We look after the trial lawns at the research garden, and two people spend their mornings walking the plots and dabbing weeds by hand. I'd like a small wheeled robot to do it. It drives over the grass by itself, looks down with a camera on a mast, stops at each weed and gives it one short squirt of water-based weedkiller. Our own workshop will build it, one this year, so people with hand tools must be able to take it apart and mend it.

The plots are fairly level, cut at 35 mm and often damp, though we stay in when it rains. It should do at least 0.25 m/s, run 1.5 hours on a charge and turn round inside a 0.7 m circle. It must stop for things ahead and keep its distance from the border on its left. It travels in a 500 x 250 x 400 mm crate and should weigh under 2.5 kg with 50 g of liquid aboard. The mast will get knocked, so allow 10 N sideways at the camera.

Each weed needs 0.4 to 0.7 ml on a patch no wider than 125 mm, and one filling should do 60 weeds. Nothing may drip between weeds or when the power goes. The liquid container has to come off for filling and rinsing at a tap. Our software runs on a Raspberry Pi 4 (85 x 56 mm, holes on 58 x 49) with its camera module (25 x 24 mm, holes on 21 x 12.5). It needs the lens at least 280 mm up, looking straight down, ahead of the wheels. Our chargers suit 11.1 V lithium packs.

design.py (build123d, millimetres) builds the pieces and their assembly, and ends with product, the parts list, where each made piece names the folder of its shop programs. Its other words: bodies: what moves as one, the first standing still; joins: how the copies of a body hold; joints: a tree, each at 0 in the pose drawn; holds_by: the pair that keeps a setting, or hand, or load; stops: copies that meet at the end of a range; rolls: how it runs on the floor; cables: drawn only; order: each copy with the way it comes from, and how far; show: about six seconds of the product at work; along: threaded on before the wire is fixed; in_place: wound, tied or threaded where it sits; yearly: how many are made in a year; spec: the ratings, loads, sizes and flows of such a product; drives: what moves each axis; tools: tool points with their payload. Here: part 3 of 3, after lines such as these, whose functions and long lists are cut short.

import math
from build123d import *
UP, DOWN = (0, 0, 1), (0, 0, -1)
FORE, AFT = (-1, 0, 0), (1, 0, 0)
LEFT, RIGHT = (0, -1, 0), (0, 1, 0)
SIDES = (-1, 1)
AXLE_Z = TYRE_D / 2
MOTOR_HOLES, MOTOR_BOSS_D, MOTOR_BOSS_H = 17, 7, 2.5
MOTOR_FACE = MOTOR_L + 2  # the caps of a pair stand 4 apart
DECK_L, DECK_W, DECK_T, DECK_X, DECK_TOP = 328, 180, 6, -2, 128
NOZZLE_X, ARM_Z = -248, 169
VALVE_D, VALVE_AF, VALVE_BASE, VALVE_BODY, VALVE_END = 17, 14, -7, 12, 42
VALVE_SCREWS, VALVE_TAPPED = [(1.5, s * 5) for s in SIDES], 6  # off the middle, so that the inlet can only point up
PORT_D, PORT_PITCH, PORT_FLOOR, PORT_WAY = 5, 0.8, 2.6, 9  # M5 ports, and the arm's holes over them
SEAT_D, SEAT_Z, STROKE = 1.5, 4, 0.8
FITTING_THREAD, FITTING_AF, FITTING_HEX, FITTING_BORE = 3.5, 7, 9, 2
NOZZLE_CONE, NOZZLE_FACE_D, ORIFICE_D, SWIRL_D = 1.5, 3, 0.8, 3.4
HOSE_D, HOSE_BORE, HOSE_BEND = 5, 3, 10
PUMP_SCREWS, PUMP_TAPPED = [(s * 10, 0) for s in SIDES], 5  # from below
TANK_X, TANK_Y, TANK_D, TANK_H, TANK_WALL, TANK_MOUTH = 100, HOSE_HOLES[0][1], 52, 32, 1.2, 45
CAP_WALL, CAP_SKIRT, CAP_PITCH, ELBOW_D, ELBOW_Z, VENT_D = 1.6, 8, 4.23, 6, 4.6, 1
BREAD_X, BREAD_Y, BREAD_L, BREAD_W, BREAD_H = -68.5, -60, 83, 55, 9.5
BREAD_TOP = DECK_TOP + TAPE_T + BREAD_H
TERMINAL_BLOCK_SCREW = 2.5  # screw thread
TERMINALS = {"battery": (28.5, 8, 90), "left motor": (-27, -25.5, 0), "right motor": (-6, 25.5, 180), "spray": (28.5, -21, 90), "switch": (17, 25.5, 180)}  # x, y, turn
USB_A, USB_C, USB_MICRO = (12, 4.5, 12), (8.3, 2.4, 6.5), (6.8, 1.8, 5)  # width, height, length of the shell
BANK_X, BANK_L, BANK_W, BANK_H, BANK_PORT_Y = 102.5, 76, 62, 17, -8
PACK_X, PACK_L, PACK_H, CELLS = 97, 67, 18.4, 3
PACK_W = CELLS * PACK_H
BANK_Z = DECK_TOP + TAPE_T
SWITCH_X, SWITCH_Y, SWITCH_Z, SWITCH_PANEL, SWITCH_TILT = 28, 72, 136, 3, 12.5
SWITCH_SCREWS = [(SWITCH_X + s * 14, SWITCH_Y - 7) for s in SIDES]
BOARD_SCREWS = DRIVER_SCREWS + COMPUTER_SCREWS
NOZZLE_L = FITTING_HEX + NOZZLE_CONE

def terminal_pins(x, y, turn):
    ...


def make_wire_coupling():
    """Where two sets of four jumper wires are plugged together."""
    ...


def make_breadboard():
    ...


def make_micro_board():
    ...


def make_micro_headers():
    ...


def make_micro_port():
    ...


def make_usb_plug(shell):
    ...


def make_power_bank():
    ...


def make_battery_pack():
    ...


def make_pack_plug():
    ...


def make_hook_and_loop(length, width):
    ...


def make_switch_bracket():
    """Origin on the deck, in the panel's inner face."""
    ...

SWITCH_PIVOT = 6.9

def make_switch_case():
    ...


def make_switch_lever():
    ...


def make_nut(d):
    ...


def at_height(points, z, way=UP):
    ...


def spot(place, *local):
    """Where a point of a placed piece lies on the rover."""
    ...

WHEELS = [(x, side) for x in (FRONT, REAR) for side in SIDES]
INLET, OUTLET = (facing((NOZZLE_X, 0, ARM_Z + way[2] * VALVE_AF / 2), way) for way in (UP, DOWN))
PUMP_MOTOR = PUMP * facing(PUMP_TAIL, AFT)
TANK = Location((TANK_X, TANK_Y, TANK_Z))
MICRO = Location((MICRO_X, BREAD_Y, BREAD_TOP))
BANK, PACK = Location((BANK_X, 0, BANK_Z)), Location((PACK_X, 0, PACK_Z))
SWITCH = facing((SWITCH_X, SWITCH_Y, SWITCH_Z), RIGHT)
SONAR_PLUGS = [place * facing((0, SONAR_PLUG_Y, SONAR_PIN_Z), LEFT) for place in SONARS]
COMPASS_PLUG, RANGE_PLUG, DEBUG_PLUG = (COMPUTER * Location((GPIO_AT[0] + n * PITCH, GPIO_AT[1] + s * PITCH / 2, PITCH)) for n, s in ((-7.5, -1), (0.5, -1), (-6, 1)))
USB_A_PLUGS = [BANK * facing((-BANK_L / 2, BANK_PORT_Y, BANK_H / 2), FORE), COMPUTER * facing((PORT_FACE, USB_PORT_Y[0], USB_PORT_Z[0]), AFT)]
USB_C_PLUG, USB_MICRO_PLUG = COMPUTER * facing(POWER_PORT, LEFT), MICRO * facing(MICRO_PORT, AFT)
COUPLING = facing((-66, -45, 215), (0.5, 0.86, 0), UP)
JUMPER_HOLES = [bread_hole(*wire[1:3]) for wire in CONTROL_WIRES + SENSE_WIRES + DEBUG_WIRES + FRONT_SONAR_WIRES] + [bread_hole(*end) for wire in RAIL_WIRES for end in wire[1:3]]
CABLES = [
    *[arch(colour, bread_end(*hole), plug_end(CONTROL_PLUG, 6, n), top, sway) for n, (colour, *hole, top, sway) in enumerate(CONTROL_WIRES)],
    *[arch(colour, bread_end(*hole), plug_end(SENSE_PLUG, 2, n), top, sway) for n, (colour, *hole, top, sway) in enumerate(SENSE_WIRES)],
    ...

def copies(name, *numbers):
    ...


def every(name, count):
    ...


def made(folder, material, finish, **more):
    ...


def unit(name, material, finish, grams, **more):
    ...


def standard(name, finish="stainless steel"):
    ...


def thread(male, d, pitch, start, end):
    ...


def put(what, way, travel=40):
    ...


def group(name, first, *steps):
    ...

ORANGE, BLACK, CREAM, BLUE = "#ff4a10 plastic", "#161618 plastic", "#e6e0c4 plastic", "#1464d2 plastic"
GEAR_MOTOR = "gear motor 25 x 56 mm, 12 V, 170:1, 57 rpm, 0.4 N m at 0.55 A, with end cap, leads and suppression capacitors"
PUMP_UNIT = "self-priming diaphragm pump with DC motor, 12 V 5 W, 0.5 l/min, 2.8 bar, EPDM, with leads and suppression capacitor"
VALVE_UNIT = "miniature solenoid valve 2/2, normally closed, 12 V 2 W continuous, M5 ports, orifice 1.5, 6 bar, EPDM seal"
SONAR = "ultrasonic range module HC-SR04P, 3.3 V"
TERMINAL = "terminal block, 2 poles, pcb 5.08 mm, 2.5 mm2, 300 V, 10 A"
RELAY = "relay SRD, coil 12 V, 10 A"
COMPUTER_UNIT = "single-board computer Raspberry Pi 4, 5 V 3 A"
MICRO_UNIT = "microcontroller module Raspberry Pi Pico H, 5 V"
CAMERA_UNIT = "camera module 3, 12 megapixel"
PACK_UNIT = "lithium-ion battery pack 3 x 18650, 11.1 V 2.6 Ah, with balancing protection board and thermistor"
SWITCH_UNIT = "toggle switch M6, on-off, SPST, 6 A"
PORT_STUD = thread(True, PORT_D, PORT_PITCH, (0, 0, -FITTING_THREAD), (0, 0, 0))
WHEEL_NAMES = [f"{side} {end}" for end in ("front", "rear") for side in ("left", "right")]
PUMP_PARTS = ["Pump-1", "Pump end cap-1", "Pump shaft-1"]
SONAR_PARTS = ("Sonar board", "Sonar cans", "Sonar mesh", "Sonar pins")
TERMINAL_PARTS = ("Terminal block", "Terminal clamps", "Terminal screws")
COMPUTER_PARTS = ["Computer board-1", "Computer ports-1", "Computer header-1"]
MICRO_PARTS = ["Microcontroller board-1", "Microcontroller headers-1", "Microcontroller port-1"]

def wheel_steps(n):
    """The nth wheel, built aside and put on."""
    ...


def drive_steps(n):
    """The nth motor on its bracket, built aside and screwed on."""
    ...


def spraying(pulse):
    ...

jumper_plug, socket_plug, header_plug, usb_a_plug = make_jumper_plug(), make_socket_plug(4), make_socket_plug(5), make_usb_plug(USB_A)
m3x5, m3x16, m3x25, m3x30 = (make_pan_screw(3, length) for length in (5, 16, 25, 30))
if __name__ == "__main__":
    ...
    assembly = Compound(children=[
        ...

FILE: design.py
        Location((BREAD_X, BREAD_Y, DECK_TOP)) * make_hook_and_loop(BREAD_L - 20, BREAD_W - 20),  # Breadboard tape-1
        Location((BREAD_X, BREAD_Y, BREAD_TOP)) * make_breadboard(),  # Breadboard-1
        MICRO * make_micro_board(),  # Microcontroller board-1
        MICRO * make_micro_headers(),  # Microcontroller headers-1
        MICRO * make_micro_port(),  # Microcontroller port-1
        *[place * jumper_plug for place in at_height(JUMPER_HOLES, BREAD_TOP)],  # Jumper plug
        *[place * socket_plug for place in (*SONAR_PLUGS, DEBUG_PLUG)],  # Socket plug
        *[place * header_plug for place in (COMPASS_PLUG, RANGE_PLUG)],  # Header plug
        COUPLING * make_wire_coupling(),  # Wire coupling-1
        *[place * usb_a_plug for place in USB_A_PLUGS],  # USB-A plug
        USB_C_PLUG * make_usb_plug(USB_C),  # USB-C plug-1
        USB_MICRO_PLUG * make_usb_plug(USB_MICRO),  # Micro USB plug-1
        Location((BANK_X, 0, DECK_TOP)) * make_hook_and_loop(BANK_L - 20, BANK_W - 20),  # Bank tape-1
        BANK * make_power_bank(),  # Power bank-1
        Location((PACK_X, 0, BANK_Z + BANK_H)) * make_hook_and_loop(PACK_L - 20, PACK_W - PACK_H),  # Pack tape-1
        PACK * make_battery_pack(),  # Battery pack-1
        PACK * make_pack_plug(),  # Charging plug-1
        Location((SWITCH_X, SWITCH_Y, DECK_TOP)) * make_switch_bracket(),  # Switch bracket-1
        *[place * m3x16 for place in at_height(SWITCH_SCREWS, DECK_TOP + SWITCH_PANEL)],  # Switch bracket screw
        SWITCH * make_switch_case(),  # Main switch-1
        SWITCH * make_switch_lever(),  # Main switch lever-1
        SWITCH * Location((0, 0, SWITCH_PANEL)) * make_nut(6),  # Switch nut-1
    ])

product = {
    "name": "Lawn weeding rover robot with camera mast",
    "yearly": 1,
    "pieces": {
        "Deck": made("deck", "plywood", "#d8b088 plywood"),
        "Pump pad": made("pump_pad", "plywood", "#d8b088 plywood"),
        "Motor block": made("motor_block", "pine", "pine"),
        "Tail block": made("tail_block", "pine", "pine"),
        "Front carrier": made("front_carrier", "PETG", BLACK),
        "Spine": made("spine", "PETG", ORANGE),
        "Motor bracket": made("motor_bracket", "aluminium 5052-H32", "aluminium"),
        "Wheel hub": made("wheel_hub", "brass C360", "brass"),
        "Rim": made("rim", "PA12", BLACK),
        "Bead ring": made("bead_ring", "aluminium 6061-T6", "aluminium"),
        "Mast foot": made("mast_foot", "PETG", ORANGE),
        "Mast": made("mast", "PETG", ORANGE),
        "Mast head": made("mast_head", "PETG", ORANGE),
        "Head lid": made("head_lid", "PETG", ORANGE),
        "Camera cradle": made("camera_cradle", "PETG", BLACK),
        "Side holder": made("side_holder", "PETG", CREAM),
        "Front holder": made("front_holder", "PETG", CREAM),
        "Spray arm": made("spray_arm", "PETG", ORANGE),
        "Pump tray": made("pump_tray", "PETG", "white plastic"),
        "Tank clip": made("tank_clip", "PA12", BLACK, flexible=True),
        "Switch bracket": made("switch_bracket", "PETG", "white plastic"),
        "Driver board": made("driver_board", "FR4", "#c0202a plastic"),
        "Tyre": unit("hollow model monster truck tyre 112 x 55, chevron tread", "rubber NR", "#26262a rubber", 120),
        "Gear motor": unit(GEAR_MOTOR, "steel", "zinc steel", 94, threads=[thread(False, 3, 0.5, (s * MOTOR_HOLES / 2, 0, 0), (s * MOTOR_HOLES / 2, 0, -4)) for s in SIDES]),
        "Gear motor shaft": unit(GEAR_MOTOR, "steel", "steel", 1.8),
        "Solenoid valve": unit(VALVE_UNIT, "stainless steel 304", "#1c46b4 plastic", 40,
                               threads=[thread(False, PORT_D, PORT_PITCH, (s * VALVE_AF / 2, 0, 0), (s * PORT_FLOOR, 0, 0)) for s in SIDES]
                               + [thread(False, 3, 0.5, (x, y, VALVE_BASE), (x, y, VALVE_BASE + VALVE_TAPPED)) for x, y in VALVE_SCREWS]),
        "Solenoid plunger": unit(VALVE_UNIT, "stainless steel 430", "steel", 6),
        "Hose fitting": unit("hose barb fitting M5, hose 3 mm, long hexagon, with EPDM sealing ring", "acetal (POM)", "white plastic", 0.6, threads=[PORT_STUD]),
        "Nozzle": unit("full-cone swirl spray nozzle M5, 40 degrees, orifice 0.8, 0.23 l/min at 1.5 bar, with EPDM sealing ring", "stainless steel 316", "stainless steel", 3,
                       threads=[PORT_STUD]),
        "Pump": unit(PUMP_UNIT, "PP", "#c2ecc6 plastic", 62, threads=[thread(False, 3, 0.5, (x, y, 0), (x, y, PUMP_TAPPED)) for x, y in PUMP_SCREWS]),
        "Pump end cap": unit(PUMP_UNIT, "steel", "#8c8a82 plastic", 3),
        "Pump shaft": unit(PUMP_UNIT, "steel", "steel", 0.1),
        "Pressure hose": unit("polyurethane hose 3 x 5, 8 bar", "TPU", "#f2f2ee plastic", 3, flexible=True, tube=HOSE_D),
        "Suction hose": unit("polyurethane hose 3 x 5, 8 bar, black", "TPU", "#24281c plastic", 5.5, flexible=True, tube=HOSE_D),
        "Cable tie": unit("cable tie 2.5 x 100, nylon, 80 N", "pa66", "white plastic", 0.1, flexible=True),
        "Tank": unit("wide-mouth jar 60 ml, neck 53-400", "PP", "#eeeeea plastic", 8, threads=[thread(True, TANK_D, CAP_PITCH, (0, 0, TANK_H - CAP_SKIRT), (0, 0, TANK_H))]),
        "Tank cap": unit("vented screw cap 53-400 with liner, dip tube and elbow for 3 mm hose", "PP", BLACK, 6, threads=[thread(False, TANK_D, CAP_PITCH, (0, 0, -CAP_SKIRT), (0, 0, 0))]),
        "Strainer": unit("push-on suction strainer 12 x 8, mesh 0.15 mm", "PP", "white plastic", 0.6),
        "Compass": unit("magnetometer module QMC5883L, 3.3 V", "FR4", BLUE, 1),
        "Camera board": unit(CAMERA_UNIT, "FR4", "#1c5038 plastic", 2),
        "Camera lens": unit(CAMERA_UNIT, "plastic", BLACK, 2),
        "Sonar board": unit(SONAR, "FR4", "#1470b4 plastic", 3),
        "Sonar cans": unit(SONAR, "aluminium", "aluminium", 3),
        "Sonar mesh": unit(SONAR, "plastic", "#343434 plastic", 1.5),
        "Sonar pins": unit(SONAR, "brass", BLACK, 1),
        "Terminal block": unit(TERMINAL, "pa66", BLUE, 0.52),
        "Terminal clamps": unit(TERMINAL, "brass, tinned", "tin", 0.84, threads=[thread(False, TERMINAL_BLOCK_SCREW, 0.45, (x, 0, 5.2), (x, 0, 6.4)) for x, y in terminal_pins(0, 0, 0)]),
        "Terminal screws": unit(TERMINAL, "zinc steel", "zinc steel", 0.4, threads=[thread(True, TERMINAL_BLOCK_SCREW, 0.45, (x, 0, 4.6), (x, 0, 6.4)) for x, y in terminal_pins(0, 0, 0)]),
        "Relay": unit(RELAY, "PBT", "#1470c0 plastic", 9),
        "Relay pins": unit(RELAY, "brass", "tin", 0.12),
        "Control header": unit("snap-off male header, 6 pins at 2.54 mm, 3 A", "brass", BLACK, 0.4),
        "Sense header": unit("snap-off male header, 2 pins at 2.54 mm, 3 A", "brass", BLACK, 0.1),
        "Control plug": unit("jumper wire socket plug, 6 ways", "PA6", BLACK, 0.7),
        "Sense plug": unit("jumper wire socket plug, 2 ways", "PA6", "#c81e28 plastic", 0.3),
        "Socket plug": unit("jumper wire socket plug, 4 ways", "PA6", BLACK, 0.5),
        "Header plug": unit("jumper wire socket plug, 5 ways", "PA6", BLACK, 0.6),
        "Jumper plug": unit("jumper wire pin plug", "PA6", BLACK, 0.15),
        "Wire coupling": unit("jumper wire coupling, 4 ways", "PA6", BLACK, 1),
        "Computer board": unit(COMPUTER_UNIT, "FR4", "#1e7840 plastic", 20),
        "Computer ports": unit(COMPUTER_UNIT, "steel", "nickel", 21),
        "Computer header": unit(COMPUTER_UNIT, "plastic", BLACK, 5),
        "Breadboard": unit("solderless breadboard, 400 points, self-adhesive", "ABS", "#f4f2ea plastic", 38),
        "Microcontroller board": unit(MICRO_UNIT, "FR4", "#1e7840 plastic", 3),
        "Microcontroller headers": unit(MICRO_UNIT, "brass", BLACK, 2.5),
        "Microcontroller port": unit(MICRO_UNIT, "steel", "nickel", 0.5),
        "USB-A plug": unit("moulded USB-A plug of a cable, 3 A", "PVC", "white plastic", 5),
        "USB-C plug": unit("moulded USB-C plug of a cable, 3 A", "PVC", "white plastic", 3),
        "Micro USB plug": unit("moulded micro-B plug of a cable, 2 A", "PVC", BLACK, 2),
        "Power bank": unit("USB power bank 5 V 3 A, 22 Wh, with protection board and thermistor", "ABS", BLACK, 140),
        "Battery pack": unit(PACK_UNIT, "PVC", "#a4e25a plastic", 142),
        "Charging plug": unit(PACK_UNIT, "PA6", "#d02828 plastic", 0.5),  # hangs on its two leads against the pack
        "Breadboard tape": unit("self-adhesive hook-and-loop pad 63 x 35", "fabric", "black fabric", 1.4),
        "Bank tape": unit("self-adhesive hook-and-loop pad 56 x 42", "fabric", "black fabric", 1.5),
        "Pack tape": unit("self-adhesive hook-and-loop pad 47 x 37", "fabric", "black fabric", 1.1),
        "Main switch": unit(SWITCH_UNIT, "brass", "nickel", 3.4, threads=[thread(True, 6, 0.75, (0, 0, 0.5), (0, 0, 9))]),
        "Main switch lever": unit(SWITCH_UNIT, "brass", "chrome", 0.9),
        "Switch nut": standard("ISO4035 M6x0.75"),
        "Board spacer": unit("round spacer M2.5 x 3, bore 2.7, outside 5, nylon", "PA6", "white plastic", 0.05),
        "Insert": standard("INSERT M3x6", "brass"),
        "Block screw": standard("WOOD 3x20"),
        # Screws that end in a tapped hole get a drop of plastic-safe thread locker
        "Deck screw": standard("ISO10642 M3x12"),
        "Valve screw": standard("ISO10642 M3x8"),
        **dict.fromkeys(("Motor screw", "Pump screw"), standard("ISO7045 M3x5")),
        **dict.fromkeys(("Mast foot screw", "Switch bracket screw", "Tank clip screw"), standard("ISO7045 M3x16")),
        "Tray screw": standard("ISO7045 M3x25"),
        "Arm bolt": standard("ISO7045 M3x30"),
        "Head bolt": unit("thumb screw M2.5 x 40 with black knurled head 8 x 6, A2", "stainless steel 304", BLACK, 2,
                          threads=[thread(True, 2.5, 0.45, (0, 0, 0), (0, 0, -40))]),  # not magnetic, beside the compass
        "Wheel screw": standard("ISO7380 M4x10"),
        "Hub set screw": standard("ISO4026 M3x4"),
        **dict.fromkeys(("Compass screw", "Camera screw", "Sonar screw"), standard("TAPPING 2x6")),
        "Board screw": standard("TAPPING 2.5x10"),
        **dict.fromkeys(("Mast screw", "Side holder screw", "Front holder screw"), standard("TAPPING 2.9x9.5")),
        "Bracket screw": standard("TAPPING 2.9x16"),
        "Spine screw": standard("TAPPING 2.9x25"),
        "Head nut": standard("ISO10511 M2.5"),
        **dict.fromkeys(("Arm nut", "Deck nut"), standard("ISO10511 M3")),
        "Deck washer": standard("ISO7089 M3"),
        "Wheel washer": standard("ISO7089 M4"),
    },
    "bodies": {
        "chassis": ["Deck-1"],
        **{f"{name} wheel": [f"{part}-{n}" for part in ("Rim", "Tyre", "Bead ring", "Wheel washer", "Wheel screw", "Wheel hub", "Hub set screw", "Gear motor shaft")]
           for n, name in enumerate(WHEEL_NAMES, 1)},
        "plunger": ["Solenoid plunger-1"],
        "pump rotor": ["Pump shaft-1"],
        "switch lever": ["Main switch lever-1"],
    },
    "joins": [
        *[[insert_copy, "Front carrier-1", "press"] for insert_copy in every("Insert", 6)],  # melted in, and held by their knurls
        *[[f"{piece}-{n}", f"Rim-{n}", "glue"] for n in range(1, 5) for piece in ("Tyre", "Bead ring")],
        ["Pump pad-1", "Deck-1", "glue"], ["Terminal block-6", "Pump pad-1", "glue"],
        ["Tank-1", "Tank clip-1", "clamp"], ["Strainer-1", "Tank cap-1", "press"],
        ["Suction hose-1", "Tank cap-1", "press"], ["Suction hose-1", "Pump-1", "press"], ["Pressure hose-1", "Pump-1", "press"], ["Pressure hose-1", "Hose fitting-1", "press"],
        *[[tie, "Pressure hose-1", "clamp"] for tie in every("Cable tie", 2)],
        *[[part, "Driver board-1", "solder"] for part in (*every("Terminal clamps", len(TERMINALS)), "Relay pins-1", "Control header-1", "Sense header-1")],
        ["Computer ports-1", "Computer board-1", "solder"],
        # Each pad is two halves, stuck on; they hook together and peel apart
        ["Breadboard tape-1", "Deck-1", "glue"], ["Breadboard tape-1", "Breadboard-1", "glue"],
        ["Bank tape-1", "Deck-1", "glue"], ["Bank tape-1", "Power bank-1", "glue"], ["Pack tape-1", "Power bank-1", "glue"], ["Pack tape-1", "Battery pack-1", "glue"],
        # Plugs are held by their spring contacts, and come out by hand
        *[[plug, "Breadboard-1", "press"] for plug in ("Microcontroller headers-1", *every("Jumper plug", len(JUMPER_HOLES)))],
        *[[f"Socket plug-{n}", pins, "press"] for n, pins in enumerate(every("Sonar pins", 2) + ["Computer header-1"], 1)],
        *[[plug, "Computer header-1", "press"] for plug in every("Header plug", 2)],
        ["Control plug-1", "Control header-1", "press"], ["Sense plug-1", "Sense header-1", "press"],
        ["USB-A plug-1", "Power bank-1", "press"], ["USB-A plug-2", "Computer ports-1", "press"],
        ["USB-C plug-1", "Computer ports-1", "press"], ["Micro USB plug-1", "Microcontroller port-1", "press"],
    ],
    "joints": [
        *[{"name": f"{name} drive", "type": "hinge", "on": "chassis", "moves": f"{name} wheel", "at": [x, side * MOTOR_FACE, AXLE_Z], "axis": list(LEFT)}
          for (x, side), name in zip(WHEELS, WHEEL_NAMES)],
        {"name": "pump", "type": "hinge", "on": "chassis", "moves": "pump rotor", "at": list(PUMP_MOTOR.position), "axis": list(AFT)},
        {"name": "spray", "type": "slide", "on": "chassis", "moves": "plunger", "at": [NOZZLE_X + VALVE_BODY, 0, ARM_Z], "axis": list(AFT), "range": [0, STROKE]},
        {"name": "main switch", "type": "hinge", "on": "chassis", "moves": "switch lever", "at": [SWITCH_X, SWITCH_Y + SWITCH_PIVOT, SWITCH_Z], "axis": list(DOWN),
         "range": [0, 2 * SWITCH_TILT], "holds_by": ["Main switch-1", "Main switch lever-1"]},
    ],
    "stops": [{"joint": "spray", "at": at, "between": ["Solenoid plunger-1", "Solenoid valve-1"]} for at in (0, STROKE)],
    "drives": [
        # 57 rpm at 12 V are 315 degrees/s on the pack's 11.1 V; the motors lie between the tyres
        *[{"joint": f"{name} drive", "by": [f"Gear motor-{n}", f"Gear motor shaft-{n}"], "rated": 0.4, "peak": 0.8, "speed": 315} for n, name in enumerate(WHEEL_NAMES, 1)],
        {"joint": "pump", "by": ["Pump end cap-1", "Pump shaft-1"], "rated": 0.004, "peak": 0.012, "speed": 30000},
        {"joint": "spray", "by": ["Solenoid valve-1", "Solenoid plunger-1"], "rated": 2, "peak": 4, "speed": 80},  # against 0.5 N of spring, and 0.5 N of 2.8 bar on the orifice
    ],
    "tools": [{"on": "Nozzle-1", "at": list(spot(OUTLET, 0, 0, NOZZLE_L)), "payload_kg": 0.05}],  # the load is the liquid, which rides in the tank
    "rolls": {"along": list(FORE), "wheels": [[f"{name} drive", f"Tyre-{n}"] for n, name in enumerate(WHEEL_NAMES, 1)]},
    "cables": CABLES,
    "order": [
        {"put": ["Deck-1"]},
        put("Motor block-1", DOWN), put(copies("Block screw", 1, 2, 3, 4), UP), put("Tail block-1", DOWN, 60), put(copies("Block screw", 5, 6), UP),
        group("front end", "Front carrier-1", put(every("Insert", 6), UP)), put("@front end", DOWN, 60), put(every("Deck screw", 2), UP),
        put("Mast foot-1", UP), put(every("Mast foot screw", 4), UP, 100),
        *[step for n in range(1, 5) for step in drive_steps(n)],
        put("Spine-1", DOWN), put(every("Spine screw", 4), DOWN, 50),
        put("Side holder-1", LEFT), put(every("Side holder screw", 2), DOWN),
        group("head", "Mast-1", put("Mast head-1", FORE), put("Mast screw-2", DOWN), put("Compass-1", UP), put(every("Compass screw", 2), UP), put("Head lid-1", UP),
              put(every("Head bolt", 2), UP, 50),
              group("camera", "Camera cradle-1", put(["Camera board-1", "Camera lens-1"], UP), put(every("Camera screw", 4), UP)), put("@camera", DOWN), put(every("Head nut", 2), DOWN),
              put("Front holder-1", FORE), put(every("Front holder screw", 2), FORE), put([f"{part}-2" for part in SONAR_PARTS], FORE), put(copies("Sonar screw", 3, 4), FORE),
              put("Socket plug-2", DOWN)),
        group("sprayer", "Spray arm-1", put(["Solenoid valve-1", "Solenoid plunger-1"], AFT, 110), put(every("Valve screw", 2), FORE), put("Hose fitting-1", UP), put("Nozzle-1", DOWN)),
        put("@sprayer", FORE), put(every("Arm bolt", 2), RIGHT, 50), put(every("Arm nut", 2), LEFT),
        put("@head", UP, 60), put("Mast screw-1", RIGHT),
        put("Pump pad-1", UP), put([f"{part}-6" for part in TERMINAL_PARTS], UP), put("Breadboard tape-1", UP), put("Breadboard-1", UP),
        group("pump", "Pump tray-1", put(PUMP_PARTS, UP), put(every("Pump screw", 2), DOWN)),
        put("@pump", UP), put(every("Tray screw", 2), UP), put(copies("Deck washer", 1, 2), DOWN), put(copies("Deck nut", 1, 2), DOWN),
        put("Tank clip-1", UP), put(every("Tank clip screw", 2), UP), put(copies("Deck washer", 5, 6), DOWN), put(copies("Deck nut", 5, 6), DOWN),
        group("tank", "Tank cap-1", put("Strainer-1", DOWN), put("Tank-1", DOWN)), put("@tank", UP),
        *[{"put": [hose], "in_place": "threaded"} for hose in ("Suction hose-1", "Pressure hose-1")],  # bent by hand and pushed over both barbs
        {"put": every("Cable tie", 2), "in_place": "tied"},
        put(every("Board spacer", len(BOARD_SCREWS)), UP),
        group("driver", "Driver board-1", *[put([f"{part}-{n}" for part in TERMINAL_PARTS], UP) for n in range(1, len(TERMINALS) + 1)], put(["Relay-1", "Relay pins-1"], UP),
              put(["Control header-1", "Sense header-1"], UP)),
        put("@driver", UP), put(COMPUTER_PARTS, UP), put(every("Board screw", len(BOARD_SCREWS)), UP),
        group("microcontroller", MICRO_PARTS, put("Micro USB plug-1", AFT)), put("@microcontroller", UP),
        put([f"{part}-1" for part in SONAR_PARTS], LEFT), put(copies("Sonar screw", 1, 2), LEFT),
        group("switch", "Switch bracket-1", {"put": ["Main switch-1", "Main switch lever-1"], "path": [[0, -9.5, 0], [2.6, -12, 0]]},
              {"put": ["Switch nut-1"], "path": [[0, 6.5, 0], [-2.6, 12, 0]]}),
        put("@switch", UP), put(every("Switch bracket screw", 2), UP), put(copies("Deck washer", 3, 4), DOWN), put(copies("Deck nut", 3, 4), DOWN),
        *[step for n in range(1, 5) for step in wheel_steps(n)],
        put("USB-A plug-2", AFT), put("USB-C plug-1", LEFT, 20),
        put("Bank tape-1", UP), put("Power bank-1", UP), put("Pack tape-1", UP), put(["Battery pack-1", "Charging plug-1"], UP), put("USB-A plug-1", FORE, 20),
        *[put(plug, UP, 20) for plug in (*every("Jumper plug", len(JUMPER_HOLES)), "Control plug-1", "Sense plug-1", *copies("Socket plug", 1, 3), *every("Header plug", 2))],
        put("Wire coupling-1", UP),  # eight single plugs, taped together, that hang on their wires
        {"put": copies("Cable tie", 3, 4), "in_place": "tied"},
    ],
    "show": [
        {"move": {"roll": 240}, "seconds": 1.2}, *spraying(1), {"move": {"roll": 480}, "seconds": 1.2}, *spraying(2), {"move": {"roll": 0}, "seconds": 1.8},
    ],
    "spec": {
        "grams": 2300,
        "volts": 11.1,
        "watts": 16,
        "run_hours": 1.5,
        "use": "outdoor",
        "loads": [{"in": "Solenoid valve-1", "bar": 4}],
        "flows": [{"of": "water", "bar": 2.8, "in": list(spot(TANK, 0, 0, TANK_H / 2)), "out": list(spot(OUTLET, 0, 0, FITTING_HEX - 1)),
                   "open": {"spray": STROKE}, "shut": {"spray": 0}, "bore": ORIFICE_D}],
    },
}
